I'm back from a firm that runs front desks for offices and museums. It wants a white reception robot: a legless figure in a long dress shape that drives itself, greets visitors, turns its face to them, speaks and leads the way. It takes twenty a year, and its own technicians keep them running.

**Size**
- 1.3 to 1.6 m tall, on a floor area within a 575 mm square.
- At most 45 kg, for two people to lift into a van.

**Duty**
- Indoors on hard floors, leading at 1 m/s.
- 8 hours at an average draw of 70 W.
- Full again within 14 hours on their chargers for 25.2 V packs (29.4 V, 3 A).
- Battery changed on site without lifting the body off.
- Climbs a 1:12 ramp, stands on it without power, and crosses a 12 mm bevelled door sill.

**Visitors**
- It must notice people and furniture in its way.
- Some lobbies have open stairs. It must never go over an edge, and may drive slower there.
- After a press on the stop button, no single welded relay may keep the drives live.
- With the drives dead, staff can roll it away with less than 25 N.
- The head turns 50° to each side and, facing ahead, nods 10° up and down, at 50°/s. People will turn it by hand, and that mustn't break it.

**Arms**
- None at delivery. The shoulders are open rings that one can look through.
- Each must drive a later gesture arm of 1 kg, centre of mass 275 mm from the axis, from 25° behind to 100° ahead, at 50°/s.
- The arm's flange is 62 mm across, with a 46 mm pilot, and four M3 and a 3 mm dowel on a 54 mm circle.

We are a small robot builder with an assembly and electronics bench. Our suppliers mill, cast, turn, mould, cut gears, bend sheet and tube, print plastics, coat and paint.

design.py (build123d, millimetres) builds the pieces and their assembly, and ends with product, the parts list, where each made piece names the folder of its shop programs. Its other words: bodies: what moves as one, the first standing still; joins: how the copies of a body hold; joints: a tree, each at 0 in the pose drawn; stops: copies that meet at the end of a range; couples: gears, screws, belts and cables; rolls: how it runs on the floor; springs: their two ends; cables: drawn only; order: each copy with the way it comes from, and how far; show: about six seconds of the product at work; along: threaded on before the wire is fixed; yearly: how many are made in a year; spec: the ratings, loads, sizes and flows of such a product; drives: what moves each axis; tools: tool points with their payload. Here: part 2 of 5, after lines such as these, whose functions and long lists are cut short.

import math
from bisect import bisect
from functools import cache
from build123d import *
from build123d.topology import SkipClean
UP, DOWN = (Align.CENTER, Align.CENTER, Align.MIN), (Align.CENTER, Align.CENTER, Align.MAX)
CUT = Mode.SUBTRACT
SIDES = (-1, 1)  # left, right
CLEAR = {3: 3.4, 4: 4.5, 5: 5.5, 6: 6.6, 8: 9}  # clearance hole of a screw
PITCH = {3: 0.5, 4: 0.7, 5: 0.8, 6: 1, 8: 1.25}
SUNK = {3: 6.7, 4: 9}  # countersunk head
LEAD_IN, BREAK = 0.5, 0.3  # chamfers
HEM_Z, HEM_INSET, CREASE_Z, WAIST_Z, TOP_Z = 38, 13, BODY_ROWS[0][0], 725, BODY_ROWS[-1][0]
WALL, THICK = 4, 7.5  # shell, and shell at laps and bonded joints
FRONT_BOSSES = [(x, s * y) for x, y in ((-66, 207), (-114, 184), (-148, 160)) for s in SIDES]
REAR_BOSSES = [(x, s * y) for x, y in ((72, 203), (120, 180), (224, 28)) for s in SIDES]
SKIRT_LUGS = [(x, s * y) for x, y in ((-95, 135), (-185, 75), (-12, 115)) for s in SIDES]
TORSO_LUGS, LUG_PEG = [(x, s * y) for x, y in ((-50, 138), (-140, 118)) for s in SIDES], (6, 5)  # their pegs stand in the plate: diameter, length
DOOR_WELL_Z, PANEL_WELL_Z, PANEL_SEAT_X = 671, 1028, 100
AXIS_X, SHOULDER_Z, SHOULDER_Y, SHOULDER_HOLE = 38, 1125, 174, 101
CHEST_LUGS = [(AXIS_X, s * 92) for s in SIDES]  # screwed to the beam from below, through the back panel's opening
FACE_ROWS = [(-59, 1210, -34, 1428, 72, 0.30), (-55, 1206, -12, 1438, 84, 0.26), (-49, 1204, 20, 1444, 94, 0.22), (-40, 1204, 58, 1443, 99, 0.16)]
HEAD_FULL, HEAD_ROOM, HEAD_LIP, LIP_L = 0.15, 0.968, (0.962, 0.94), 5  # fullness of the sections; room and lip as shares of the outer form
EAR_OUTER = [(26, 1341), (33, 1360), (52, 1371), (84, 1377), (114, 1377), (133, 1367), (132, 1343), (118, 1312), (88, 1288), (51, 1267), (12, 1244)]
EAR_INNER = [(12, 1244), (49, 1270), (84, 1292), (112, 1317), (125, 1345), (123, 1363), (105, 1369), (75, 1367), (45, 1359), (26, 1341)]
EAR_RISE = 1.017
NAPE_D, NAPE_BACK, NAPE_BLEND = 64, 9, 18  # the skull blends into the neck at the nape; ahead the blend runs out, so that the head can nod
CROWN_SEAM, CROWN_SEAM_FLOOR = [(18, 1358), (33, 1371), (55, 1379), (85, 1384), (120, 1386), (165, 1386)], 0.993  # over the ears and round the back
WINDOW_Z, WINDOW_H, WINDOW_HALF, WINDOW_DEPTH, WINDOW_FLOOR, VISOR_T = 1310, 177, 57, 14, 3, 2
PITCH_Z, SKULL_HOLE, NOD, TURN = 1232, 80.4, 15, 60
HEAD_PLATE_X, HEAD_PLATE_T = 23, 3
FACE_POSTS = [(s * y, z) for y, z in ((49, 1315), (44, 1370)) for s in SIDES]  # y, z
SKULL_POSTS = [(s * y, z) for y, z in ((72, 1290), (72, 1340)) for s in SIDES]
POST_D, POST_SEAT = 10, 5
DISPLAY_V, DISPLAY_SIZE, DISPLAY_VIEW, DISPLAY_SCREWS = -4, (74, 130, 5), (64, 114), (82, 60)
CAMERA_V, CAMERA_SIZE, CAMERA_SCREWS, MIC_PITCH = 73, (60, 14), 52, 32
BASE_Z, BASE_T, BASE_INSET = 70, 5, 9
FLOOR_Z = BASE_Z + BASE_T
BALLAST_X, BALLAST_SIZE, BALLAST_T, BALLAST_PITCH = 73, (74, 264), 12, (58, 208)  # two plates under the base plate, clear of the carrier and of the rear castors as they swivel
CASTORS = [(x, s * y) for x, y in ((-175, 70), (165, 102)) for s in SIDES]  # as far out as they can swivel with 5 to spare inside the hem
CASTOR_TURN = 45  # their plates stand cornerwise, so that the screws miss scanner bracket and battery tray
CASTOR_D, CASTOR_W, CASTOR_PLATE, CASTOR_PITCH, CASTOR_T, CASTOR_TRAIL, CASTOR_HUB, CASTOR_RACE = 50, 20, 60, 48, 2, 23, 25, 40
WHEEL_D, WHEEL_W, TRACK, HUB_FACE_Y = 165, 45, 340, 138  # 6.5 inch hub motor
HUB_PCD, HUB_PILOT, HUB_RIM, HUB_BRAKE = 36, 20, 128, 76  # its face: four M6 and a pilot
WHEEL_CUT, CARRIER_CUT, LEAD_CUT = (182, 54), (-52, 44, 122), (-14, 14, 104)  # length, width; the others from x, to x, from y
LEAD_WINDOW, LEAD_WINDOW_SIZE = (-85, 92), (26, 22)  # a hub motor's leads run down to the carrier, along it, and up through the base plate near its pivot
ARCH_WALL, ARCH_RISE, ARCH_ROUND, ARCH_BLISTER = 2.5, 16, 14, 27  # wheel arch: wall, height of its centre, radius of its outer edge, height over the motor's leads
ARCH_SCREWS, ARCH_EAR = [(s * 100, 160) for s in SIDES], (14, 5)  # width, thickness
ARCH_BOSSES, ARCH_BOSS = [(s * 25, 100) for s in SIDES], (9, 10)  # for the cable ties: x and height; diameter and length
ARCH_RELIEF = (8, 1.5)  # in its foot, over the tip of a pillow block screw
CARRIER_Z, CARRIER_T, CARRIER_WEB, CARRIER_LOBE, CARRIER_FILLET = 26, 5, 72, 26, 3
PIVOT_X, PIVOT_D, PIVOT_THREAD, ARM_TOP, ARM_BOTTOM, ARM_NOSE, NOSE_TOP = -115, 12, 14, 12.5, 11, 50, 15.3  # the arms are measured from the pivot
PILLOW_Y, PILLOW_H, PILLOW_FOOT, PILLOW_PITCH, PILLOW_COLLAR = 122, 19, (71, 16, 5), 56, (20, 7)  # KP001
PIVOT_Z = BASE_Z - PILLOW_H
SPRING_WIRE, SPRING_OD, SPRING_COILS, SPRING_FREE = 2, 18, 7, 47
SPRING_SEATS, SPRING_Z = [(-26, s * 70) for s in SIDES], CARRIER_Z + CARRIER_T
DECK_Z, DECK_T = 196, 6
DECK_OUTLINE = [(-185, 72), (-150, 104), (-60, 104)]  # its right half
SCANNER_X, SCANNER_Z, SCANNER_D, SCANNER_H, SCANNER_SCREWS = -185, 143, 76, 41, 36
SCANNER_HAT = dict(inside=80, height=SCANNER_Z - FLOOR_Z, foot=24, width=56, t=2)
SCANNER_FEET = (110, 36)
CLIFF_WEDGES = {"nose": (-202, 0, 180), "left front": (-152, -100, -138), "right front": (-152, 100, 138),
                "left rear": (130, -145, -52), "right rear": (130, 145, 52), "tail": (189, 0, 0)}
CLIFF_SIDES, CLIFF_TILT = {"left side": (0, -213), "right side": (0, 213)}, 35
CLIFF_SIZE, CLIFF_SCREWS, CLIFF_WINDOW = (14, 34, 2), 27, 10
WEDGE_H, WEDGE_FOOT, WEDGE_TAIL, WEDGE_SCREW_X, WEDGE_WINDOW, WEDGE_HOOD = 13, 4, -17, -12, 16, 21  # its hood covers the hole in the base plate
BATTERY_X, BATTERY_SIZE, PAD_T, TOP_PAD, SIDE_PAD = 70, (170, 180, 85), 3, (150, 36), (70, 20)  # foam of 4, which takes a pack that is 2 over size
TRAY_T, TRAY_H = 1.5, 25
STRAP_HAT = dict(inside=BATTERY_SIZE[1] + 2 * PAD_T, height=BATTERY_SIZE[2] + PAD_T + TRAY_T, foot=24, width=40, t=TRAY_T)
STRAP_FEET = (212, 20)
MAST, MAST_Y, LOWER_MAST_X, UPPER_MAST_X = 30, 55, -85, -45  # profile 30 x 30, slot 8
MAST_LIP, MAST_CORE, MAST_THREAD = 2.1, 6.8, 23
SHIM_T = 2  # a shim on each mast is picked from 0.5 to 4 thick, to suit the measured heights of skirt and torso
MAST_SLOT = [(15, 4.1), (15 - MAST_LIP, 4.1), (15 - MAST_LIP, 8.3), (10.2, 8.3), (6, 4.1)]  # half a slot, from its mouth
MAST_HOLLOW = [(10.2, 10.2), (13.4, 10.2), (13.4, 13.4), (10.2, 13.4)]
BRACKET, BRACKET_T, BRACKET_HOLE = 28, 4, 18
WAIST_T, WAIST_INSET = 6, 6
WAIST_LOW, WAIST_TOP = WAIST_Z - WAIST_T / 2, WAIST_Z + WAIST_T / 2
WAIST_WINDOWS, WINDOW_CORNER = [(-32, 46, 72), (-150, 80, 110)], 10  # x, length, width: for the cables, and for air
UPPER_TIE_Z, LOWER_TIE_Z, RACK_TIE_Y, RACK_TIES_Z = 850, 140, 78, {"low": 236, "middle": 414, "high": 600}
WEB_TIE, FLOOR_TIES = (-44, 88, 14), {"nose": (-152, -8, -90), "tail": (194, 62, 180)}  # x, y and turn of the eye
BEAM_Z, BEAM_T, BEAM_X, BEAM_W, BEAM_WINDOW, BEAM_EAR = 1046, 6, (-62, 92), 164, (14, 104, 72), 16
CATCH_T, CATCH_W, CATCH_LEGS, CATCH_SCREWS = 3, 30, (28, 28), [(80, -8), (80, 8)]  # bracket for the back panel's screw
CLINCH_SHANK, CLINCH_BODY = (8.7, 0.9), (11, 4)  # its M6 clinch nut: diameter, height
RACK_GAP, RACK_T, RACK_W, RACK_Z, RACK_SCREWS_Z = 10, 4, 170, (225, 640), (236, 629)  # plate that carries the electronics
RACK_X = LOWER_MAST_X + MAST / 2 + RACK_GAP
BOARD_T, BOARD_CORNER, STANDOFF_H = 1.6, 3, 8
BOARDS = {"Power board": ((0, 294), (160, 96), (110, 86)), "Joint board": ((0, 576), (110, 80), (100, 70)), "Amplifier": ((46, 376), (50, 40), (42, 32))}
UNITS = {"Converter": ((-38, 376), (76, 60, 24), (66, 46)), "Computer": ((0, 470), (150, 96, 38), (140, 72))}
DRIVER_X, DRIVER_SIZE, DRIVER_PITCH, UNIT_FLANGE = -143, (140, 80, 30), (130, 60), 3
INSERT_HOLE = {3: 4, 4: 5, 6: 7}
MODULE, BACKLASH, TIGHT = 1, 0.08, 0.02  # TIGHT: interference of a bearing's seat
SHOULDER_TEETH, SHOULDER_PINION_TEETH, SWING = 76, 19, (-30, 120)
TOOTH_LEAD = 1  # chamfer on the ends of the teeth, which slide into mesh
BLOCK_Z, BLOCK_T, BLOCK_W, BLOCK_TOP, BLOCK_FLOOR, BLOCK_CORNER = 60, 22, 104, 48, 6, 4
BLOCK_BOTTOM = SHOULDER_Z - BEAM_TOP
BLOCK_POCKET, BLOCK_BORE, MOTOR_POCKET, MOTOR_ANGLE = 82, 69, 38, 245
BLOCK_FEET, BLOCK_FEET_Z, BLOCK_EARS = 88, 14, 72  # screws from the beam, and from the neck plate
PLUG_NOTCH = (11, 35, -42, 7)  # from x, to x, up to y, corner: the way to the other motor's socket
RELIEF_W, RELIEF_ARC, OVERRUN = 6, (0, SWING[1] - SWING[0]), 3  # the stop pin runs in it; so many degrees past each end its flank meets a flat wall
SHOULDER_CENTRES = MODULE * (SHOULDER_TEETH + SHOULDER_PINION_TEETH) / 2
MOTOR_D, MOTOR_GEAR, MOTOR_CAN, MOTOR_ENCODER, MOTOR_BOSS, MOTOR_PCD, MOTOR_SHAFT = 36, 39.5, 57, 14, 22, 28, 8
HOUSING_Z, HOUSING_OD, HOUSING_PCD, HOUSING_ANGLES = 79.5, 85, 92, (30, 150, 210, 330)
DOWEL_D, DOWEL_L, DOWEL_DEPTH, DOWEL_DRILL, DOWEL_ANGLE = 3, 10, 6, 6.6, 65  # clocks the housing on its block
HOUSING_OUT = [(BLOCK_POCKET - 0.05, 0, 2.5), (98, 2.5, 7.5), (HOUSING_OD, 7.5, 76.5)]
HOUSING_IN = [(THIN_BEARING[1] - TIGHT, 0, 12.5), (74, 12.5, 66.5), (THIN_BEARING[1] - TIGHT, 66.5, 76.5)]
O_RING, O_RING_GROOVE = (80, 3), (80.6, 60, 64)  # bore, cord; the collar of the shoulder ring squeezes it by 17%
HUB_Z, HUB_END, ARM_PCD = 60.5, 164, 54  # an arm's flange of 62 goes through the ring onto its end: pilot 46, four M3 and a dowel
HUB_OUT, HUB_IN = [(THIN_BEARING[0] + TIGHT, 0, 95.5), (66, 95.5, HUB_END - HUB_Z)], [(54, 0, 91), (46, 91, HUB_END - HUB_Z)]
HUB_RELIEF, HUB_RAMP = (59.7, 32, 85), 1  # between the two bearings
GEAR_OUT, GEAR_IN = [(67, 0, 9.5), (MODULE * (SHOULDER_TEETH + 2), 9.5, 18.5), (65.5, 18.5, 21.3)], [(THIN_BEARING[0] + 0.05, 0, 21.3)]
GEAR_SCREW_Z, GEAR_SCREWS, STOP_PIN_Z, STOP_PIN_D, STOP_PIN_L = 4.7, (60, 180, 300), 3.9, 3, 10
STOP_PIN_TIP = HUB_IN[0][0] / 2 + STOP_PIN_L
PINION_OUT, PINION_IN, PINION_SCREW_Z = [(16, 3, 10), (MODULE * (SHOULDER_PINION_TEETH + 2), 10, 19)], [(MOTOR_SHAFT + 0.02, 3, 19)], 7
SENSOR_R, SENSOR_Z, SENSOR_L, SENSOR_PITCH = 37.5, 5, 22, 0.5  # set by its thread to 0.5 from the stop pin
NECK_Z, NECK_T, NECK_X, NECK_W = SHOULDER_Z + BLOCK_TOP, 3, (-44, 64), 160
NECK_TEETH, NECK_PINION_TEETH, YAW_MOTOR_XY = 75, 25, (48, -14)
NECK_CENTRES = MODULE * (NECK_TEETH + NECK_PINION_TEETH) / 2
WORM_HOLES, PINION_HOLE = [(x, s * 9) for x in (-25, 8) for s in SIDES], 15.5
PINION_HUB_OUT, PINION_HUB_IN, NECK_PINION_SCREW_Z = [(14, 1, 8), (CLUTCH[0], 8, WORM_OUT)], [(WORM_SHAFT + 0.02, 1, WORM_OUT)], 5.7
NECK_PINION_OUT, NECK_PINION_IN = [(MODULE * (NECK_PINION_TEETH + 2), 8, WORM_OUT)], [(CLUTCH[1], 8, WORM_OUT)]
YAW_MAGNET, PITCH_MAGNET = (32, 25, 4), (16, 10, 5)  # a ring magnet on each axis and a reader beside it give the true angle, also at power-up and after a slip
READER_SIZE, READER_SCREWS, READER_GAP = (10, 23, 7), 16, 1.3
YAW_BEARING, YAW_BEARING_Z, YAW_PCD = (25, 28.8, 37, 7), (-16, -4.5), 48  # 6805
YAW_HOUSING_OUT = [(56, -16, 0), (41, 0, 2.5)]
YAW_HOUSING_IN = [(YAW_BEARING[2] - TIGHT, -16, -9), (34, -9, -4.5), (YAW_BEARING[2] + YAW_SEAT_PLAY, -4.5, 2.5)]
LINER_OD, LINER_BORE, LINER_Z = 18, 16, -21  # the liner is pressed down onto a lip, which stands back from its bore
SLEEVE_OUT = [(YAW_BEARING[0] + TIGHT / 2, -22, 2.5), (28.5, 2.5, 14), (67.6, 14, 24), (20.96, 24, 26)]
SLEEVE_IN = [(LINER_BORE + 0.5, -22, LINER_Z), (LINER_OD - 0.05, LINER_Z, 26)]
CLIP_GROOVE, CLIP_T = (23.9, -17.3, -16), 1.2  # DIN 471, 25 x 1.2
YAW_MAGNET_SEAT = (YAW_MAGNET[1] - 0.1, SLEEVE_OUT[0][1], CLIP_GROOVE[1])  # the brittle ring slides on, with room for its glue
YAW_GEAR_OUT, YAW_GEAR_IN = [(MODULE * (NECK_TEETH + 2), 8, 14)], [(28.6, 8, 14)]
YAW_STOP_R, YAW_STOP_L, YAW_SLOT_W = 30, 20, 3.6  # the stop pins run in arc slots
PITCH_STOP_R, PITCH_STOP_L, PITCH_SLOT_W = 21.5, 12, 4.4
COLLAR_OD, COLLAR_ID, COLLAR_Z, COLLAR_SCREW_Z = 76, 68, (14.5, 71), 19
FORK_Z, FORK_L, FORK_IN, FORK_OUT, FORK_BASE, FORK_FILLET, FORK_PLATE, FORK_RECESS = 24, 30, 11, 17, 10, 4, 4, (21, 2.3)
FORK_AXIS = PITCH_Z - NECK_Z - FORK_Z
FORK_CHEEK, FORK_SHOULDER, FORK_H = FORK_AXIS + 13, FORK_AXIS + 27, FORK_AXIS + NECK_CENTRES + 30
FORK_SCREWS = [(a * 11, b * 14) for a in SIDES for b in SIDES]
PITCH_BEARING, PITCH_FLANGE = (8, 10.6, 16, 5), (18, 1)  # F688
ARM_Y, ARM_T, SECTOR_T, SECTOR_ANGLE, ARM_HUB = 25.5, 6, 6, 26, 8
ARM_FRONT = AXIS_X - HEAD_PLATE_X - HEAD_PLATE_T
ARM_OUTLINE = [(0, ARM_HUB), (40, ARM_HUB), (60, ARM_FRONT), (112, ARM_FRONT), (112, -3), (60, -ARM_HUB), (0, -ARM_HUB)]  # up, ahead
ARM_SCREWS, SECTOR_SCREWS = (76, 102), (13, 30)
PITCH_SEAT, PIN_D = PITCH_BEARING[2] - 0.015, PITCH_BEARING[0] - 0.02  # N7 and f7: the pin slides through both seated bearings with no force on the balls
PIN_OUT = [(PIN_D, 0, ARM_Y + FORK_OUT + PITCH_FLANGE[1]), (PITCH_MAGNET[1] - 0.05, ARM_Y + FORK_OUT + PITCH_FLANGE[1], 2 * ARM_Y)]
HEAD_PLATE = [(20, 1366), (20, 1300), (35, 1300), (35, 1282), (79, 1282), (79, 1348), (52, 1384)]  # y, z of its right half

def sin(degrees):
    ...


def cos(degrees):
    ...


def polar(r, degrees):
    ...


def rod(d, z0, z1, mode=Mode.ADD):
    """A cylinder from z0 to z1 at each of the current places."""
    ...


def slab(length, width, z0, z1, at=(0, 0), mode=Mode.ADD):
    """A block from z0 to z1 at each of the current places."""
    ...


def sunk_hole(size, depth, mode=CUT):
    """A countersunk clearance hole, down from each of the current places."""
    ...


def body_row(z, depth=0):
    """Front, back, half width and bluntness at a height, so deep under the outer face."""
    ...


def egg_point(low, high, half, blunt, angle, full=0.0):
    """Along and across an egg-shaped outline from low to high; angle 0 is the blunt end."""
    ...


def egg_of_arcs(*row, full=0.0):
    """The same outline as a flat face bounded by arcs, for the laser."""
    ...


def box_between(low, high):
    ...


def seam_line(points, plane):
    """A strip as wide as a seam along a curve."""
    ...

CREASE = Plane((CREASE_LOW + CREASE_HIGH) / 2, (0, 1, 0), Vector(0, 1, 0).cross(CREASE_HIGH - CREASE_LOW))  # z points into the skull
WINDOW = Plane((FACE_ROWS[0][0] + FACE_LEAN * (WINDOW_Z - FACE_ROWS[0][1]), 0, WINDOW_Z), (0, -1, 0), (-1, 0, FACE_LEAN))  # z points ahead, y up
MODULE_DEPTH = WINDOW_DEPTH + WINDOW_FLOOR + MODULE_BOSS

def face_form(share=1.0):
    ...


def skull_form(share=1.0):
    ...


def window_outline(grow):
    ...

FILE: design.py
def window_pocket(grow):
    across = [egg_point(-WINDOW_H / 2 - grow, WINDOW_H / 2 + grow, WINDOW_HALF + grow, FACE_ROWS[0][5], a, HEAD_FULL) for a in range(0, 360, 15)]
    with BuildPart() as pocket:
        with BuildSketch(WINDOW.offset(1)):
            with BuildLine():
                Spline([(y, x) for x, y in across], periodic=True)
            make_face()
        extrude(amount=-1 - WINDOW_DEPTH - grow)
    return pocket.part


def on_head_plate(points, x):
    """Places on a face of the head plate; z points ahead."""
    return [Plane((x, y, z), (0, -1, 0), (-1, 0, 0)).location for y, z in points]


def make_face_shell():
    with BuildPart() as skin:
        add(face_form())
        fillet(skin.faces().filter_by(GeomType.PLANE).sort_by(Axis.X)[0].edges(), 4)
        add(window_pocket(0), mode=CUT)
    with BuildPart() as lip:
        add(skull_form(HEAD_LIP[0]) - skull_form(HEAD_LIP[1]))
        with Locations(CREASE):
            slab(300, 300, 0, LIP_L, mode=Mode.INTERSECT)
    with BuildPart() as room, SkipClean():
        add(face_form(HEAD_ROOM), clean=False)
        with Locations(CREASE):
            slab(300, 300, 1, -WALL, mode=CUT)
        with Locations(WINDOW):
            slab(300, 300, 1, -WALL, mode=CUT)
        add(face_form(HEAD_LIP[1]) & (CREASE * box_between((-150, -150, -WALL - 1), (150, 150, 1))), clean=False)
        add(window_pocket(WINDOW_FLOOR), mode=CUT, clean=False)
    with BuildPart() as posts:
        with Locations(*on_head_plate(FACE_POSTS, HEAD_PLATE_X)):
            rod(POST_D, 0, 70)
        with Locations(WINDOW):
            slab(300, 300, 20, -WINDOW_DEPTH - 1, mode=CUT)
            with Locations((0, DISPLAY_V)), GridLocations(*DISPLAY_SCREWS, 2, 2):
                rod(6, -WINDOW_DEPTH - 1, -MODULE_DEPTH - 1)
            with Locations((0, CAMERA_V)), GridLocations(CAMERA_SCREWS, 0, 2, 1):
                rod(6, -WINDOW_DEPTH - 1, -MODULE_DEPTH - 1)
    with BuildPart() as holes:
        with Locations(*on_head_plate(FACE_POSTS, HEAD_PLATE_X)):
            rod(CLEAR[3], -1, POST_SEAT)
            rod(6.4, POST_SEAT, 60)
        with Locations(WINDOW):
            with Locations((0, DISPLAY_V)):
                slab(*DISPLAY_VIEW, -WINDOW_DEPTH + 1, -MODULE_DEPTH)
                with GridLocations(*DISPLAY_SCREWS, 2, 2):
                    rod(1.7, -WINDOW_DEPTH - 2, -MODULE_DEPTH - 2)
            with Locations((0, CAMERA_V)):
                rod(9, -WINDOW_DEPTH + 1, -MODULE_DEPTH)
                with GridLocations(MIC_PITCH, 0, 2, 1):
                    rod(2, -WINDOW_DEPTH + 1, -MODULE_DEPTH)
                with GridLocations(CAMERA_SCREWS, 0, 2, 1):
                    rod(1.7, -WINDOW_DEPTH - 2, -MODULE_DEPTH - 2)
    with BuildPart() as face, SkipClean():
        add(skin.part, clean=False)
        add(room.part, mode=CUT, clean=False)
        add([lip.part, posts.part], clean=False)
        add(holes.part, mode=CUT, clean=False)
    return face.part


def make_skull():
    strip = seam_line(CROWN_SEAM, Plane.XZ)
    with BuildPart() as crown_line:
        extrude(strip, amount=120, both=True)
        add(skull_form(CROWN_SEAM_FLOOR), mode=CUT)
    with BuildPart() as ears:
        with BuildSketch(Plane.XZ):
            with BuildLine():
                Spline(EAR_OUTER)
                Spline(EAR_INNER)
            make_face()
        extrude(amount=120, both=True)
        add(skull_form(EAR_RISE), mode=Mode.INTERSECT)
    with BuildPart() as posts:
        for y, z in SKULL_POSTS:
            with BuildSketch(Plane.YZ.offset(HEAD_PLATE_X + HEAD_PLATE_T)):
                SlotCenterPoint((y * 1.3, z), (y, z), POST_D)
        extrude(amount=16)
        add(skull_form((1 + HEAD_ROOM) / 2), mode=Mode.INTERSECT)
        with Locations(*on_head_plate(SKULL_POSTS, HEAD_PLATE_X + HEAD_PLATE_T)):
            rod(INSERT_HOLE[3], 0, -8, CUT)
    with BuildPart() as neck_hole:  # flares, so that the head can nod on the collar
        with Locations((AXIS_X, 0, PITCH_Z)):
            rod(SKULL_HOLE, 0, 20)
            Cone(SKULL_HOLE / 2 + 40 * sin(NOD) / cos(NOD), SKULL_HOLE / 2, 40, align=DOWN)
    with BuildPart() as skin:
        add(skull_form())
        with Locations((AXIS_X + NAPE_BACK, 0)):
            rod(NAPE_D, PITCH_Z - 38, PITCH_Z + 20)
        fillet(skin.faces().filter_by(GeomType.CYLINDER).edges().filter_by(GeomType.BSPLINE), NAPE_BLEND)
    with BuildPart() as skull, SkipClean():
        add(skin.part, clean=False)
        add(ears.part, clean=False)
        add(skull_form(HEAD_ROOM), mode=CUT, clean=False)
        add(posts.part, clean=False)
        add([neck_hole.part, crown_line.part], mode=CUT, clean=False)
    return skull.part


def make_visor():
    with BuildPart() as visor:
        with BuildSketch():
            add(window_outline(-0.5))
            with Locations((0, CAMERA_V)), GridLocations(MIC_PITCH, 0, 2, 1):
                Circle(1, mode=CUT)
        extrude(amount=VISOR_T)
    return visor.part


# ================================================================ Features that the machined pieces share
def tapped_hole(size, depth, pitch=None):
    """A blind tapped hole, down from each of the current places; the drill goes three pitches deeper."""
    pitch = pitch or PITCH[size]
    rod(size, 1, -depth, CUT)
    rod(size - pitch, 0, -depth - 3 * pitch, CUT)
    with Locations((0, 0, -depth - 3 * pitch)):
        Cone(0, (size - pitch) / 2, 0.3 * (size - pitch), align=DOWN, mode=CUT)


def dowel_hole():
    """A reamed blind hole, down from each of the current places."""
    rod(DOWEL_D, 1, -DOWEL_DEPTH, CUT)
    rod(DOWEL_D - 0.2, 0, -DOWEL_DRILL, CUT)
    with Locations((0, 0, -DOWEL_DRILL)):
        Cone(0, (DOWEL_D - 0.2) / 2, 0.3 * (DOWEL_D - 0.2), align=DOWN, mode=CUT)


def lead_in(d):
    """A chamfer in the mouth of a bore at each of the current places."""
    Cone(d / 2, d / 2 + BREAK, BREAK, align=DOWN, mode=CUT)


def radial(r, angle, z):
    """A place on a round face; z points outward."""
    return Rot(0, 0, angle) * Pos(r, 0, z) * Rot(0, 90, 0)


def grid(x, y, at=(0, 0)):
    return [(at[0] + a * x / 2, at[1] + b * y / 2) for a in SIDES for b in SIDES]


def circle_of(d, count, start, at=(0, 0)):
    return [(at[0] + x, at[1] + y) for x, y in (polar(d / 2, start + 360 * k / count) for k in range(count))]


def mirrored(half):
    """A whole outline from its half on +y."""
    return half + [(x, -y) for x, y in half[::-1]]


def contour(steps, way, edge=BREAK):
    """Radius and height along the outside (way 1) or the bore (-1) of a turned piece, with its edges broken."""
    points = []
    for k, (d, z0, z1) in enumerate(steps):
        low, high = (not 0 <= j < len(steps) or way * (d - steps[j][0]) > 0 for j in (k - 1, k + 1))
        points += [(d / 2 - way * edge, z0), (d / 2, z0 + edge)] if low else [(d / 2, z0)]
        points += [(d / 2, z1 - edge), (d / 2 - way * edge, z1)] if high else [(d / 2, z1)]
    return points


def turned(outside, bore=(), edge=BREAK):
    with BuildPart() as blank:
        with BuildSketch(Plane.XZ):
            inside = contour(bore, -1) if bore else [(0, outside[0][1]), (0, outside[-1][2])]
            Polygon(*contour(outside, 1, edge), *inside[::-1], align=None)
        revolve(axis=Axis.Z)
    return blank.part


def groove(d, z0, z1):
    """A groove round the outside of a turned piece."""
    add(Pos(0, 0, z0) * (Solid.make_cylinder(d, z1 - z0) - Solid.make_cylinder(d / 2, z1 - z0)), mode=CUT)


def tooth_gaps(teeth, z0, z1):
    """What the hob takes from a spur gear of 20 degrees; a tooth points along +x."""
    pitch_r = MODULE * teeth / 2
    base_r, root_r, tip_r = pitch_r * cos(20), pitch_r - 1.25 * MODULE, pitch_r + MODULE + 0.2

    def half_gap(r):
        def involute(a):
            return math.tan(a) - a
        return math.degrees((math.pi * MODULE / 2 + BACKLASH) / (2 * pitch_r) - involute(math.radians(20)) + involute(math.acos(min(base_r / r, 1))))
    radii = (root_r + 0.3 * MODULE, pitch_r, tip_r)
    foot = half_gap(radii[0]) - math.degrees(0.2 * MODULE / root_r)
    with BuildSketch() as gap:
        with BuildLine():
            for s in SIDES:
                ThreePointArc(*[polar(r, s * half_gap(r)) for r in radii])
            Polyline(polar(radii[0], -half_gap(radii[0])), polar(root_r, -foot), polar(root_r, foot), polar(radii[0], half_gap(radii[0])))
            Line(*[polar(tip_r, s * half_gap(tip_r)) for s in SIDES])
        make_face()
    cutter = Solid.extrude(gap.sketch.face(), (0, 0, z1 - z0))
    return [Pos(0, 0, z0) * Rot(0, 0, 360 * (k + 0.5) / teeth) * cutter for k in range(teeth)]


def plate(outline, thickness, holes, taps):
    """A flat plate with clearance holes and tapped holes, each listed by screw size."""
    with BuildPart() as part:
        extrude(outline, amount=thickness, dir=(0, 0, 1))
        for d, points in [*((CLEAR[size], points) for size, points in holes.items()), *taps.items()]:
            with Locations(*points):
                rod(d, 0, thickness, CUT)
    return part.part


def bent_strip(corners, t, width):
    """A strip along the corners of its middle line in x and z, bent at an inner radius of one thickness."""
    with BuildPart() as strip:
        with BuildSketch(Plane.XZ):
            with BuildLine():
                FilletPolyline(*corners, radius=1.5 * t)
            trace(line_width=t)
        extrude(amount=width / 2, both=True)
    return strip.part


def hat(inside, height, foot, width, t):
    half = [(inside / 2 + foot, t / 2), ((inside + t) / 2, t / 2), ((inside + t) / 2, height - t / 2)]
    return bent_strip(half + [(-x, z) for x, z in half[::-1]], t, width)


# ================================================================ Base and frame
WHEELS = [Plane((0, s * HUB_FACE_Y, WHEEL_D / 2), (-s, 0, 0), (0, s, 0)).location for s in SIDES]  # z points outward, y up
LOWER_MASTS, UPPER_MASTS = ([(x, s * MAST_Y) for s in SIDES] for x in (LOWER_MAST_X, UPPER_MAST_X))
BRACKETS = {"base": [Pos(x - MAST / 2, y, FLOOR_Z) * Rot(0, 0, 180) for x, y in LOWER_MASTS],
            "deck": [Pos(LOWER_MAST_X, s * (MAST_Y + MAST / 2), DECK_Z + DECK_T) * Rot(0, 0, 90 * s) for s in SIDES],
            "waist": [Pos(x + MAST / 2, y, WAIST_TOP) for x, y in UPPER_MASTS],
            "beam": [Pos(x + MAST / 2, y, BEAM_Z) * Rot(180, 0, 0) for x, y in UPPER_MASTS]}


def plan(places):
    return [(round(at.position.X, 3), round(at.position.Y, 3)) for at in places]


def bracket_holes(level):
    return plan(at * Pos(BRACKET_HOLE, 0, 0) for at in BRACKETS[level])


CASTOR_PLATES = [Pos(x, y, BASE_Z) * Rot(0, 0, CASTOR_TURN) for x, y in CASTORS]
CASTOR_SCREWS = plan(at * Pos(*p) for at in CASTOR_PLATES for p in grid(CASTOR_PITCH, CASTOR_PITCH))
PILLOW_SCREWS = grid(PILLOW_PITCH, 2 * PILLOW_Y, (PIVOT_X, 0))
ARCHES = [Pos(0, 0, FLOOR_Z) * Rot(0, 0, 90 - 90 * s) for s in SIDES]
ARCH_HOLES, LEAD_WINDOWS = plan(at * Pos(*p) for at in ARCHES for p in ARCH_SCREWS), [(LEAD_WINDOW[0], s * LEAD_WINDOW[1]) for s in SIDES]
WEDGES = [Pos(x, y, FLOOR_Z) * Rot(0, 0, heading) for x, y, heading in CLIFF_WEDGES.values()]
WEDGE_SEAT, WEDGE_WINDOW_X = Pos(0, 0, WEDGE_H) * Rot(0, -CLIFF_TILT, 0), (WEDGE_H + BASE_T / 2) * sin(CLIFF_TILT) / cos(CLIFF_TILT)
CLIFF_HOLES, WEDGE_HOLES = ([(x, s * CLIFF_SCREWS / 2) for s in SIDES] for x in (0, WEDGE_SCREW_X))
LEANING_SENSORS, SIDE_SENSORS = [at * WEDGE_SEAT for at in WEDGES], [Pos(x, y, FLOOR_Z) * Rot(0, 0, 90) for x, y in CLIFF_SIDES.values()]
WEDGE_SCREWS, SIDE_SENSOR_SCREWS = plan(at * Pos(*p) for at in WEDGES for p in WEDGE_HOLES), plan(at * Pos(*p) for at in SIDE_SENSORS for p in CLIFF_HOLES)
SCANNER_FOOT_SCREWS, STRAP_SCREWS = grid(*SCANNER_FEET[::-1], (SCANNER_X, 0)), grid(*STRAP_FEET[::-1], (BATTERY_X, 0))
BALLAST_SCREWS = grid(*BALLAST_PITCH, (BALLAST_X, 0))  # beside the battery tray
BALLAST_HOLES = {5: STRAP_SCREWS, 6: BALLAST_SCREWS}  # the first leave room for the tips of the strap screws
BASE_HOLES = {8: LOWER_MASTS}
BASE_TAPS = {3: WEDGE_SCREWS + SIDE_SENSOR_SCREWS, 4: FRONT_BOSSES + REAR_BOSSES + SCANNER_FOOT_SCREWS + ARCH_HOLES + [at[:2] for at in FLOOR_TIES.values()], 5: STRAP_SCREWS,
             6: CASTOR_SCREWS + PILLOW_SCREWS + BALLAST_SCREWS + bracket_holes("base"), 8: SPRING_SEATS}


def make_base_plate():
    with BuildSketch() as wheel_cut:
        with Locations((0, TRACK / 2)):
            RectangleRounded(*WHEEL_CUT, 8)
        for x0, x1, y in (CARRIER_CUT, LEAD_CUT):
            with Locations((x0, y)):
                Rectangle(x1 - x0, TRACK / 2 - y, align=Align.MIN)
        fillet([v for v in wheel_cut.vertices() if CARRIER_CUT[0] - 1 < v.X < CARRIER_CUT[1] + 1], 3)
    with BuildSketch() as outline:
        add(egg_of_arcs(*body_row(CREASE_Z, BASE_INSET)))
        add(wheel_cut.sketch, mode=CUT)
        add(wheel_cut.sketch.mirror(Plane.XZ), mode=CUT)
        with Locations(*LEAD_WINDOWS):
            RectangleRounded(*LEAD_WINDOW_SIZE, WINDOW_CORNER, mode=CUT)
        with Locations(*CLIFF_SIDES.values()):
            Circle(CLIFF_WINDOW / 2, mode=CUT)
        with Locations(*plan(at * Pos(WEDGE_WINDOW_X, 0) for at in WEDGES)):
            Circle(WEDGE_WINDOW / 2, mode=CUT)
    return plate(outline.sketch, BASE_T, BASE_HOLES, BASE_TAPS)


def make_ballast_plate():
    with BuildSketch() as outline:
        with Locations((BALLAST_X, 0)):
            RectangleRounded(*BALLAST_SIZE, 5)
    return plate(outline.sketch, BALLAST_T, BALLAST_HOLES, {})


ARCH_BOSS_AT = [Plane((x, CARRIER_CUT[2] - ARCH_WALL, z), (0, 0, 1), (0, -1, 0)).location for x, z in ARCH_BOSSES]  # z points into the bay, x up


def arch_form(grow):
    """The room over a wheel and its motor's leads, grown by so much."""
    radius, inner, outer = WHEEL_CUT[0] / 2 + grow, CARRIER_CUT[2] - grow, (TRACK + WHEEL_CUT[1]) / 2 + grow
    with BuildPart() as form:
        for r, top, y0, y1, edge in ((radius, ARCH_RISE + radius, inner, outer, ARCH_ROUND + grow), (LEAD_CUT[1] + grow, ARCH_BLISTER + grow, LEAD_CUT[2] - grow, inner, 0)):
            with BuildSketch(Plane.XZ.offset(-y0)):
                with BuildLine():
                    Polyline((-r, top - r), (-r, 0), (r, 0), (r, top - r))
                    CenterArc((0, top - r), r, 0, 180)
                make_face()
            extrude(amount=y1 - y0, dir=(0, 1, 0))
            if edge:
                fillet(form.faces().sort_by(Axis.Y)[-1].edges().sort_by(Axis.Z)[1:], edge)
    return form.part


def make_wheel_arch():
    """It stands on z = 0 over the cut-outs of the right wheel, and shuts wheel and floor off from the bay. Turned half round, it covers the left one."""
    with BuildPart() as arch:
        add(arch_form(ARCH_WALL))
        with BuildSketch():
            SlotCenterPoint((0, ARCH_SCREWS[0][1]), ARCH_SCREWS[1], ARCH_EAR[0])
            with Locations(*ARCH_SCREWS):
                Circle(CLEAR[4] / 2, mode=CUT)
        extrude(amount=ARCH_EAR[1])
        add(arch_form(0), mode=CUT)
        with Locations(*ARCH_BOSS_AT):
            rod(ARCH_BOSS[0], 0, -ARCH_BOSS[1])
            rod(2.7, 0, -ARCH_BOSS[1], CUT)
        with Locations(*[(s * PILLOW_SCREWS[-1][0], PILLOW_Y) for s in SIDES]):
            rod(ARCH_RELIEF[0], 0, ARCH_RELIEF[1], CUT)
    return arch.part

def make_sensor_wedge():
    """It stands on z = 0, and its sensor looks down and out toward +x."""
    (run, rise), nose = polar(CLIFF_SIZE[0] / 2, CLIFF_TILT), WEDGE_WINDOW_X + WEDGE_HOOD / 2
    with BuildPart() as wedge:
        with BuildSketch():
            with Locations(((WEDGE_TAIL + WEDGE_WINDOW_X) / 2, 0)):
                RectangleRounded(WEDGE_WINDOW_X - WEDGE_TAIL, CLIFF_SIZE[1] + 2, 3)
            with Locations((WEDGE_WINDOW_X, 0)):
                Circle(WEDGE_HOOD / 2)
            with Locations(*WEDGE_HOLES):
                Circle(CLEAR[3] / 2, mode=CUT)
        extrude(amount=WEDGE_H + rise)
        with BuildSketch(Plane.XZ):
            Polygon((WEDGE_TAIL, 0), (nose + 1, 0), (nose + 1, WEDGE_FOOT), (run, WEDGE_H + rise), (-run, WEDGE_H - rise), (-run, WEDGE_FOOT), (WEDGE_TAIL, WEDGE_FOOT), align=None)
        extrude(amount=CLIFF_SIZE[1], both=True, mode=Mode.INTERSECT)
        with Locations(WEDGE_SEAT):
            rod(CLIFF_WINDOW, 1, -2 * WEDGE_H, CUT)
            with Locations(*CLIFF_HOLES):
                rod(2.3, 1, -9, CUT)
    return wedge.part


HUB_SCREWS = circle_of(HUB_PCD, 4, 45)
WEB_TIES = [Pos(WEB_TIE[0], s * WEB_TIE[1], SPRING_Z) * Rot(0, 0, s * (90 + WEB_TIE[2])) for s in SIDES]
CARRIER_HALF, CARRIER_TAPS = HUB_FACE_Y - CARRIER_T / 2, {size: [(y, -x) for x, y in points] for size, points in ((4, plan(WEB_TIES)), (8, SPRING_SEATS))}


def carrier_side():
    """A cheek of the carrier; x runs ahead from the axle, y up from the underside of the web."""
    axle, pivot = WHEEL_D / 2 - CARRIER_Z, PIVOT_Z - CARRIER_Z
    top, low, nose, tip = pivot + ARM_TOP, pivot - ARM_BOTTOM, ARM_NOSE - PIVOT_X, pivot + NOSE_TOP
    with BuildSketch() as side:
        Polygon((-CARRIER_LOBE, 0), (CARRIER_WEB, 0), (CARRIER_WEB, low), (10 - PIVOT_X, low), (nose, top - 10), (nose, tip), (nose - 10, tip), (nose - 25, top),
                (CARRIER_LOBE, top), (CARRIER_LOBE, axle), (-CARRIER_LOBE, axle), align=None)
        fillet([v for v in side.vertices() if 0 < v.Y < axle], CARRIER_FILLET)
        with Locations((0, axle)):
            Circle(CARRIER_LOBE)
            Circle(HUB_PILOT / 2 + 0.1, mode=CUT)
            with Locations(*HUB_SCREWS):
                Circle(CLEAR[6] / 2, mode=CUT)
        with Locations((-PIVOT_X, pivot)):
            Circle(CLEAR[6] / 2, mode=CUT)
    return side.sketch


def make_wheel_carrier():
    """A U of plate: its web lies on z = 0, x runs along the axle and y ahead."""
    side, height = Plane.YZ * carrier_side(), WHEEL_D
    with BuildPart() as carrier:
        add(bent_strip([(CARRIER_HALF, height), (CARRIER_HALF, CARRIER_T / 2), (-CARRIER_HALF, CARRIER_T / 2), (-CARRIER_HALF, height)], CARRIER_T, 2 * WHEEL_D + 20))
        extrude(side, amount=TRACK / 2, both=True, mode=Mode.INTERSECT)
        for size, points in CARRIER_TAPS.items():
            with Locations(*points):
                rod(size, 0, CARRIER_T, CUT)
    return carrier.part


def swing(along, up, height):
    """The angle by which the carrier turns until a point, so far along and above its pivot, lies at that height."""
    return abs(math.degrees(math.asin(height / math.hypot(along, up)) - math.atan2(up, along)))


# The noses of the arms end the drop, 9 at the wheels, on the base plate; their top edges end the rise, 12, at the ends of its slots
DROP = round(swing(ARM_NOSE - CARRIER_FILLET, NOSE_TOP - CARRIER_FILLET, PILLOW_H - CARRIER_FILLET), 2)
BUMP = round(swing(CARRIER_CUT[0] - PIVOT_X, PILLOW_H, ARM_TOP), 2)
PIVOT_L = 2 * (HUB_FACE_Y - CARRIER_T)
PIVOT_OUT = [(PIVOT_D - 0.02, 0, PIVOT_L)]


def make_pivot_shaft():
    with BuildPart() as shaft:
        add(turned(PIVOT_OUT, edge=LEAD_IN))
        with Locations(Rot(180, 0, 0), Pos(0, 0, PIVOT_L)):
            tapped_hole(6, PIVOT_THREAD)
    return shaft.part


def make_wheel_spring():
    with BuildPart() as spring:
        rod(SPRING_OD, 0, BASE_Z - SPRING_Z)
        rod(SPRING_OD - 2 * SPRING_WIRE, 0, BASE_Z - SPRING_Z, CUT)
    return spring.part


DRIVER = Pos(DRIVER_X, 0, DECK_Z + DECK_T) * Rot(0, 0, 90)
DECK_TAPS = {4: grid(*DRIVER_PITCH[::-1], (DRIVER_X, 0)), 6: bracket_holes("deck")}


def make_deck():
    with BuildSketch() as outline:
        Polygon(*mirrored(DECK_OUTLINE)[::-1], align=None)
        fillet(outline.vertices(), 8)
        with Locations(*LOWER_MASTS):
            Rectangle(MAST + 0.8, MAST + 0.8, mode=CUT)
    return plate(outline.sketch, DECK_T, {}, DECK_TAPS)


SCANNER_BRACKET_HOLES = {4: grid(*SCANNER_FEET), 3: grid(SCANNER_SCREWS, SCANNER_SCREWS)}


def make_scanner_bracket():
    with BuildPart() as bracket:
        add(hat(**SCANNER_HAT))
        for size, points in SCANNER_BRACKET_HOLES.items():
            with Locations(*points):
                rod(CLEAR[size], 0, SCANNER_HAT["height"], CUT)
    return bracket.part


TRAY_HALF, TRAY_L = BATTERY_SIZE[0] / 2 + PAD_T + TRAY_T / 2, BATTERY_SIZE[1]
TRAY_EARS = STRAP_HAT["width"], STRAP_HAT["inside"] + 2 * STRAP_HAT["foot"]  # under the strap's feet
TRAY_LINE = [(TRAY_HALF, TRAY_H), (TRAY_HALF, TRAY_T / 2), (-TRAY_HALF, TRAY_T / 2), (-TRAY_HALF, TRAY_H)]


def make_battery_tray():
    with BuildPart() as tray:
        add(bent_strip(TRAY_LINE, TRAY_T, TRAY_L))
        slab(*TRAY_EARS, 0, TRAY_T)
        with Locations(*grid(*STRAP_FEET[::-1])):
            rod(CLEAR[5], 0, TRAY_T, CUT)
    return tray.part


def make_battery_strap():
    with BuildPart() as strap:
        add(hat(**STRAP_HAT))
        with Locations(*grid(*STRAP_FEET)):
            rod(CLEAR[5], 0, TRAY_T, CUT)
    return strap.part


def quarter_turns(points):
    return [[(round(x * cos(a) - y * sin(a), 3), round(x * sin(a) + y * cos(a), 3)) for x, y in points] for a in (0, 90, 180, 270)]


MAST_SIDE = [(MAST / 2, 1 - MAST / 2), *((x, -y) for x, y in MAST_SLOT), *MAST_SLOT[::-1], (MAST / 2, MAST / 2 - 1)]
MAST_OUTLINE = [p for side in quarter_turns(MAST_SIDE) for p in side]
LOWER_MAST_L, UPPER_MAST_L = WAIST_LOW - SHIM_T - FLOOR_Z, BEAM_Z - SHIM_T - WAIST_TOP


def mast(length):
    with BuildPart() as part:
        with BuildSketch():
            Polygon(*MAST_OUTLINE, align=None)
            for hollow in quarter_turns(MAST_HOLLOW):
                Polygon(*hollow, align=None, mode=CUT)
            Circle(MAST_CORE / 2, mode=CUT)
        extrude(amount=length)
        with Locations(Rot(180, 0, 0), Pos(0, 0, length)):
            rod(8, 0, -MAST_THREAD, CUT)
    return part.part


def make_lower_mast():
    return mast(LOWER_MAST_L)


def make_upper_mast():
    return mast(UPPER_MAST_L)


def make_mast_shim():
    with BuildSketch() as outline:
        RectangleRounded(MAST, MAST, 2)
    return plate(outline.sketch, SHIM_T, {8: [(0, 0)]}, {})


RACK = Plane((RACK_X, 0, 0), (0, 1, 0), (1, 0, 0)).location  # x runs to the right, y up, z to the back
RACK_HOLES = {6: [(s * MAST_Y, z) for z in RACK_SCREWS_Z for s in SIDES]}
BOARD_SCREWS, UNIT_SCREWS = ([p for at, _, pitch in table.values() for p in grid(*pitch, at)] for table in (BOARDS, UNITS))
RACK_TAPS = {3: BOARD_SCREWS, 4: UNIT_SCREWS + [(s * RACK_TIE_Y, z) for z in RACK_TIES_Z.values() for s in SIDES]}


def make_rack_plate():
    with BuildSketch() as outline:
        with Locations((0, sum(RACK_Z) / 2)):
            RectangleRounded(RACK_W, RACK_Z[1] - RACK_Z[0], 8)
    return plate(outline.sketch, RACK_T, RACK_HOLES, RACK_TAPS)


WAIST_HOLES, WAIST_TAPS = {4: SKIRT_LUGS, LUG_PEG[0]: TORSO_LUGS, 8: LOWER_MASTS + UPPER_MASTS}, {6: bracket_holes("waist")}


def make_waist_plate():
    with BuildSketch() as outline:
        add(egg_of_arcs(*body_row(WAIST_Z, WAIST_INSET)))
        for x, length, width in WAIST_WINDOWS:
            with Locations((x, 0)):
                RectangleRounded(length, width, WINDOW_CORNER, mode=CUT)
    return plate(outline.sketch, WAIST_T, WAIST_HOLES, WAIST_TAPS)


BLOCK_SCREWS = grid(BLOCK_FEET, 2 * (BLOCK_Z + BLOCK_FEET_Z), (AXIS_X, 0))
BEAM_HOLES, BEAM_TAPS = {4: CHEST_LUGS, 5: BLOCK_SCREWS, 8: UPPER_MASTS}, {4: CATCH_SCREWS, 6: bracket_holes("beam")}


def make_shoulder_beam():
    with BuildSketch() as outline:
        with Locations((sum(BEAM_X) / 2, 0)):
            RectangleRounded(BEAM_X[1] - BEAM_X[0], BEAM_W, 6)
        with Locations((AXIS_X, 0)):
            SlotCenterToCenter(math.dist(*CHEST_LUGS), BEAM_EAR, rotation=90)
        fillet([v for v in outline.vertices() if abs(v.X - AXIS_X) < BEAM_EAR and abs(v.Y) < BEAM_W / 2 + 1], 4)
        with Locations((BEAM_WINDOW[0], 0)):
            RectangleRounded(*BEAM_WINDOW[1:], WINDOW_CORNER, mode=CUT)
    return plate(outline.sketch, BEAM_T, BEAM_HOLES, BEAM_TAPS)


CATCH_LINE = [(-CATCH_LEGS[0], -CATCH_T / 2), (-CATCH_T / 2, -CATCH_T / 2), (-CATCH_T / 2, -CATCH_LEGS[1])]
CATCH_HOLES = [(x - PANEL_SEAT_X, y) for x, y in CATCH_SCREWS]


def make_panel_bracket():
    """Its outer corner lies on the y axis."""
    with BuildPart() as bracket:
        add(bent_strip(CATCH_LINE, CATCH_T, CATCH_W))
        with Locations(*CATCH_HOLES):
            rod(CLEAR[4], 0, -CATCH_T, CUT)
        with Locations(radial(0, 0, PANEL_WELL_Z - BEAM_Z)):
            rod(CLINCH_SHANK[0], 0, -CATCH_T, CUT)
    return bracket.part


def board(name):
    _, size, pitch = BOARDS[name]
    with BuildPart() as part:
        with BuildSketch():
            RectangleRounded(*size, BOARD_CORNER)
            with Locations(*grid(*pitch)):
                Circle(1.6, mode=CUT)
        extrude(amount=BOARD_T)
    return part.part


def make_power_board():
    return board("Power board")


def make_joint_board():
    return board("Joint board")


# ================================================================ Shoulder
MOTOR_XY = polar(SHOULDER_CENTRES, MOTOR_ANGLE)
HOUSING_SCREWS, MOTOR_SCREWS = [polar(HOUSING_PCD / 2, a) for a in HOUSING_ANGLES], circle_of(MOTOR_PCD, 4, MOTOR_ANGLE + 45, MOTOR_XY)
DOWEL_XY = polar(HOUSING_PCD / 2, DOWEL_ANGLE)
BLOCK_THREADS = {3: 8, 4: 9, 5: 12}
SENSOR_THREAD = BLOCK_W / 2 - SENSOR_R + 1
STOP_WALLS = [Rot(0, 0, end + s * OVERRUN) * Pos(0, s * (STOP_PIN_D - RELIEF_W) / 2) for s, end in zip(SIDES, RELIEF_ARC)]


def make_shoulder_block():
    left, right, top, corner = PLUG_NOTCH
    with BuildPart() as block:
        with BuildSketch() as outline:
            with Locations((0, (BLOCK_TOP - BLOCK_BOTTOM) / 2)):
                RectangleRounded(BLOCK_W, BLOCK_TOP + BLOCK_BOTTOM, BLOCK_CORNER)
            with Locations(((left + right) / 2, -BLOCK_BOTTOM)):
                RectangleRounded(right - left, 2 * (BLOCK_BOTTOM + top), corner, mode=CUT)
            fillet([v for v in outline.vertices().group_by(Axis.Y)[0] if left - 1 < v.X < right + 1], 1)
            Circle(BLOCK_BORE / 2, mode=CUT)
            SlotArc(Edge.make_circle(BLOCK_BORE / 2, start_angle=RELIEF_ARC[0], end_angle=RELIEF_ARC[1]), RELIEF_W, mode=CUT)
            with Locations(*STOP_WALLS):  # the round corners lie beyond the pin's tip, so that they can't wedge it in
                SlotCenterPoint((BLOCK_BORE / 2, 0), (STOP_PIN_TIP, 0), RELIEF_W, mode=CUT)
            with Locations(MOTOR_XY):
                Circle(MOTOR_BOSS / 2 + 0.05, mode=CUT)
            with Locations(*MOTOR_SCREWS):
                Circle(CLEAR[3] / 2, mode=CUT)
        extrude(amount=BLOCK_T)
        rod(BLOCK_POCKET, BLOCK_FLOOR, BLOCK_T, CUT)
        with Locations((0, 0, BLOCK_T)):
            lead_in(BLOCK_POCKET)
        with Locations(MOTOR_XY):
            rod(MOTOR_POCKET, BLOCK_FLOOR, BLOCK_T, CUT)
        with Locations(*[(x, y, BLOCK_T) for x, y in HOUSING_SCREWS]):
            tapped_hole(3, BLOCK_THREADS[3])
        with Locations((*DOWEL_XY, BLOCK_T)):
            dowel_hole()
        with Locations(*[Pos(s * BLOCK_EARS / 2, BLOCK_TOP, BLOCK_T / 2) * Rot(-90, 0, 0) for s in SIDES]):
            tapped_hole(4, BLOCK_THREADS[4])
        with Locations(*[Pos(s * BLOCK_FEET / 2, -BLOCK_BOTTOM, BLOCK_FEET_Z) * Rot(90, 0, 0) for s in SIDES]):
            tapped_hole(5, BLOCK_THREADS[5])
        with Locations(radial(BLOCK_W / 2, 0, SENSOR_Z)):
            tapped_hole(5, SENSOR_THREAD, SENSOR_PITCH)
    return block.part


def make_shoulder_housing():
    with BuildPart() as housing:
        add(turned(HOUSING_OUT, HOUSING_IN))
        groove(*O_RING_GROOVE)
        with Locations(*HOUSING_SCREWS):
            rod(CLEAR[3], *HOUSING_OUT[1][1:], CUT)
        with Locations(DOWEL_XY):
            rod(DOWEL_D + 0.2, *HOUSING_OUT[1][1:], CUT)
    return housing.part


ARM_HOLES, ARM_DOWEL, ARM_THREAD = circle_of(ARM_PCD, 4, 45 + SWING[0]), polar(ARM_PCD / 2, SWING[0]), 8


def make_shoulder_hub():
    seat, (relief, low, high) = HUB_OUT[0][0], HUB_RELIEF
    with BuildPart() as hub:
        add(turned(HUB_OUT, HUB_IN))
        with BuildSketch(Plane.XZ):
            Polygon((seat / 2, low), (seat / 2, high), (relief / 2, high - HUB_RAMP), (relief / 2, low + HUB_RAMP), align=None)
        revolve(axis=Axis.Z, mode=CUT)
        with Locations(*[radial(HUB_OUT[0][0] / 2, a, GEAR_SCREW_Z) for a in GEAR_SCREWS]):
            rod(3, 1, -5, CUT)
        with Locations(radial(HUB_OUT[0][0] / 2, 0, STOP_PIN_Z)):
            rod(STOP_PIN_D + 0.1, 1, -5, CUT)
        with Locations(*[(x, y, HUB_OUT[-1][2]) for x, y in ARM_HOLES]):
            tapped_hole(3, ARM_THREAD)
        with Locations((*ARM_DOWEL, HUB_OUT[-1][2])):
            dowel_hole()
    return hub.part


GEAR_SCREW_AT = [radial(GEAR_OUT[0][0] / 2 - LEAD_IN, a, GEAR_SCREW_Z) for a in GEAR_SCREWS]


def make_shoulder_gear():
    with BuildPart() as gear:
        add(turned(GEAR_OUT, GEAR_IN, TOOTH_LEAD))
        add(tooth_gaps(SHOULDER_TEETH, *GEAR_OUT[1][1:]), mode=CUT)
        with Locations(*GEAR_SCREW_AT):
            sunk_hole(3, 5)
        with Locations(radial(GEAR_OUT[0][0] / 2, 0, STOP_PIN_Z)):
            rod(STOP_PIN_D, 1, -5, CUT)
    return gear.part


def make_shoulder_pinion():
    with BuildPart() as pinion:
        add(turned(PINION_OUT, PINION_IN, TOOTH_LEAD))
        add(tooth_gaps(SHOULDER_PINION_TEETH, *PINION_OUT[1][1:]), mode=CUT)
        with Locations(radial(0, 0, PINION_SCREW_Z)):
            rod(4, 0, PINION_OUT[0][0] / 2, CUT)
    return pinion.part


# ================================================================ Neck
NECK = Pos(AXIS_X, 0, NECK_Z)
NOD_AXIS = Plane((AXIS_X, 0, PITCH_Z), (0, 0, 1), (0, -1, 0)).location  # x points up, y ahead, z to the left
YAW_MOTOR, PITCH_MOTOR = Pos(*YAW_MOTOR_XY) * Rot(0, 0, -90), Pos(NECK_CENTRES, 0, FORK_IN) * Rot(0, 0, 180)
YAW_SCREWS, NECK_SCREWS = circle_of(YAW_PCD, 4, 45), grid(BLOCK_EARS, 2 * BLOCK_Z + BLOCK_T)
NECK_HOLES = {3: YAW_SCREWS + plan(YAW_MOTOR * Pos(*p) for p in WORM_HOLES), 4: NECK_SCREWS}
YAW_THREAD, COLLAR_THREAD, FORK_THREAD, PIN_THREAD, ARM_EDGE_THREAD = 7, 8, 11, 9, 7
YAW_READER = Pos(-(YAW_MAGNET[0] + READER_SIZE[0]) / 2 - READER_GAP, 0, YAW_HOUSING_OUT[0][1]) * Rot(180, 0, 0)  # under the housing
PITCH_READER = radial(FORK_OUT, 90, FORK_AXIS - (PITCH_MAGNET[0] + READER_SIZE[0]) / 2 - READER_GAP)  # on the fork's right cheek
READER_HOLES = [Pos(0, s * READER_SCREWS / 2) for s in SIDES]


def make_neck_plate():
    with BuildSketch() as outline:
        with Locations((sum(NECK_X) / 2, 0)):
            Rectangle(NECK_X[1] - NECK_X[0], NECK_W)
        chamfer(outline.vertices().group_by(Axis.X)[-1], 18)
        fillet(outline.vertices(), 5)
        Circle(YAW_HOUSING_OUT[1][0] / 2 + 0.1, mode=CUT)
        SlotArc(Edge.make_circle(YAW_STOP_R, start_angle=180 - TURN - 3, end_angle=180 + TURN + 3), YAW_SLOT_W, mode=CUT)
        with Locations(YAW_MOTOR_XY):
            Circle(PINION_HOLE / 2, mode=CUT)
    return plate(outline.sketch, NECK_T, NECK_HOLES, {})


def make_yaw_housing():
    with BuildPart() as housing:
        add(turned(YAW_HOUSING_OUT, YAW_HOUSING_IN))
        with Locations(*[Pos(*p) for p in YAW_SCREWS], *[YAW_READER * at for at in READER_HOLES]):
            tapped_hole(3, YAW_THREAD)
    return housing.part


def make_yaw_sleeve():
    flange, low, high = SLEEVE_OUT[2]
    with BuildPart() as sleeve:
        add(turned(SLEEVE_OUT, SLEEVE_IN))
        groove(*CLIP_GROOVE)
        groove(*YAW_MAGNET_SEAT)
        with Locations(*FORK_SCREWS):
            rod(CLEAR[3], low, high, CUT)
        with Locations((-YAW_STOP_R, 0)):
            rod(STOP_PIN_D, low, high, CUT)
        with Locations(*[radial(flange / 2, 90 * s, COLLAR_SCREW_Z) for s in SIDES]):
            tapped_hole(3, COLLAR_THREAD)
    return sleeve.part


def make_yaw_gear():
    _, low, high = YAW_GEAR_OUT[0]
    with BuildPart() as gear:
        add(turned(YAW_GEAR_OUT, YAW_GEAR_IN))
        add(tooth_gaps(NECK_TEETH, low, high), mode=CUT)
        with Locations(*FORK_SCREWS):
            rod(CLEAR[3], low, high, CUT)
        with Locations((-YAW_STOP_R, 0)):
            rod(STOP_PIN_D + 0.1, low, high, CUT)
    return gear.part


def make_pinion_hub():
    with BuildPart() as hub:
        add(turned(PINION_HUB_OUT, PINION_HUB_IN))
        with Locations(radial(0, 0, NECK_PINION_SCREW_Z)):
            rod(3, 0, PINION_HUB_OUT[0][0] / 2, CUT)
    return hub.part


def make_neck_pinion():
    with BuildPart() as pinion:
        add(turned(NECK_PINION_OUT, NECK_PINION_IN))
        add(tooth_gaps(NECK_PINION_TEETH, *NECK_PINION_OUT[0][1:]), mode=CUT)
    return pinion.part


FORK_MOTOR_HOLES = [(y, FORK_AXIS + NECK_CENTRES - x) for x, y in WORM_HOLES]  # x, z
FORK_SEATS = [radial(FORK_OUT, 90 * s, FORK_AXIS) for s in SIDES]


def make_neck_fork():
    with BuildPart() as fork:
        with BuildSketch(Plane.YZ) as outline:
            back = -FORK_IN - FORK_PLATE
            Polygon((-FORK_OUT, 0), (FORK_OUT, 0), (FORK_OUT, FORK_CHEEK), (FORK_IN, FORK_CHEEK), (FORK_IN, FORK_BASE), (-FORK_IN, FORK_BASE),
                    (-FORK_IN, FORK_H), (back, FORK_H), (back, FORK_SHOULDER + 6), (-FORK_OUT, FORK_SHOULDER), align=None)
            fillet([v for v in outline.vertices() if v.Y == FORK_BASE], FORK_FILLET)
            fillet([v for v in outline.vertices() if v.Y == FORK_SHOULDER + 6], 2 * FORK_FILLET)
        extrude(amount=FORK_L / 2, both=True)
        rod(LINER_OD, 0, FORK_BASE + FORK_FILLET, CUT)
        rod(FORK_RECESS[0], 0, FORK_RECESS[1], CUT)
        with Locations(*[Pos(*p) * Rot(180, 0, 0) for p in FORK_SCREWS]):
            tapped_hole(3, FORK_THREAD)
        with BuildSketch(Plane.XZ):
            with Locations((0, FORK_AXIS)):
                Circle(PITCH_SEAT / 2)
            with Locations((0, FORK_AXIS + NECK_CENTRES)):
                Circle(PINION_HOLE / 2)
            with Locations((0, FORK_AXIS + PITCH_STOP_R)):
                Circle(STOP_PIN_D / 2)
            with Locations(*FORK_MOTOR_HOLES):
                Circle(CLEAR[3] / 2)
        extrude(amount=FORK_OUT, both=True, mode=CUT)
        with Locations(*FORK_SEATS):
            lead_in(PITCH_SEAT)
        with Locations(*[PITCH_READER * at for at in READER_HOLES]):
            rod(3, 0, FORK_IN - FORK_OUT, CUT)
    return fork.part


def make_pitch_pin():
    with BuildPart() as pin:
        add(turned(PIN_OUT))
        with Locations(Rot(180, 0, 0), Pos(0, 0, 2 * ARM_Y)):
            tapped_hole(4, PIN_THREAD)
    return pin.part


def sector_blank():
    tip = MODULE * (NECK_TEETH + 2) / 2
    with BuildSketch() as outline:
        with BuildLine():
            rim = CenterArc((0, 0), tip, -SECTOR_ANGLE, 2 * SECTOR_ANGLE)
            hub = CenterArc((0, 0), ARM_HUB, 90, 180)
            Polyline(rim @ 1, polar(tip - 5, SECTOR_ANGLE), hub @ 0)
            Polyline(rim @ 0, polar(tip - 5, -SECTOR_ANGLE), hub @ 1)
        make_face()
        SlotArc(Edge.make_circle(PITCH_STOP_R, start_angle=0.5 - NOD, end_angle=NOD - 0.5), PITCH_SLOT_W, mode=CUT)  # stops at 16.4 degrees
    return outline.sketch


def make_pitch_sector():
    with BuildPart() as sector:
        extrude(sector_blank(), amount=SECTOR_T, dir=(0, 0, 1))
        add(tooth_gaps(NECK_TEETH, 0, SECTOR_T), mode=CUT)
        rod(PITCH_BEARING[0] + 0.05, 0, SECTOR_T, CUT)
        with Locations(*[Pos(x, 0) * Rot(180, 0, 0) for x in SECTOR_SCREWS]):
            sunk_hole(3, SECTOR_T)
    return sector.part


ARM_PLATE_HOLES, ARM_TAPS = {4: [(0, 0)]}, {3: [(x, 0) for x in SECTOR_SCREWS]}


def make_head_arm():
    with BuildSketch() as outline:
        Polygon(*ARM_OUTLINE[::-1], align=None)
        fillet([v for v in outline.vertices() if v.X > 0], 3)
        Circle(ARM_HUB)
    with BuildPart() as arm:
        add(plate(outline.sketch, ARM_T, ARM_PLATE_HOLES, ARM_TAPS))
        with Locations(*[Pos(x, ARM_FRONT, ARM_T / 2) * Rot(-90, 0, 0) for x in ARM_SCREWS]):
            tapped_hole(3, ARM_EDGE_THREAD)
    return arm.part


ARM_POSTS = [(s * (ARM_Y + ARM_T / 2), PITCH_Z + x) for x in ARM_SCREWS for s in SIDES]
HEAD_PLATE_HOLES, HEAD_PLATE_TAPS = {3: ARM_POSTS + SKULL_POSTS}, {3: FACE_POSTS}


def make_head_plate():
    with BuildSketch() as outline:
        Polygon(*HEAD_PLATE, *[(-y, z) for y, z in HEAD_PLATE[::-1]], align=None)
        fillet(outline.vertices(), 4)
    return plate(outline.sketch, HEAD_PLATE_T, HEAD_PLATE_HOLES, HEAD_PLATE_TAPS)


COLLAR_SCREW_AT = [radial(COLLAR_OD / 2 - 0.2, 90 * s, COLLAR_SCREW_Z) for s in SIDES]


def make_neck_collar():
    """Ends in a ball about the pitch axis."""
    with BuildPart() as collar:
        rod(COLLAR_OD, COLLAR_Z[0], PITCH_Z - NECK_Z)
        with Locations((0, 0, PITCH_Z - NECK_Z)):
            Sphere(COLLAR_OD / 2, arc_size1=0, align=UP)
        rod(COLLAR_ID, 0, 2 * COLLAR_Z[1], CUT)
        rod(2 * COLLAR_OD, COLLAR_Z[1], 2 * COLLAR_Z[1], CUT)
        with Locations(*COLLAR_SCREW_AT):
            sunk_hole(3, 6)
    return collar.part


# ================================================================ Standard parts
HEADS = {"ISO4762": {3: (5.5, 3, 2.5), 4: (7, 4, 3), 5: (8.5, 5, 4), 6: (10, 6, 5), 8: (13, 8, 6)},  # diameter, height, key
         "ISO7380": {3: (5.7, 1.65, 2), 4: (7.6, 2.2, 2.5), 5: (9.5, 2.75, 3), 6: (10.5, 3.3, 4), 8: (14, 4.4, 5)},
         "ISO10642": {3: (SUNK[3], 0, 2)}, "ISO4026": {3: (3, 0, 1.5), 4: (4, 0, 2)},
         "TAPPING": {2.2: (4.2, 1.83, 1.5), 2.9: (5.5, 2.41, 2), 3.5: (6.6, 2.9, 2.5)}}
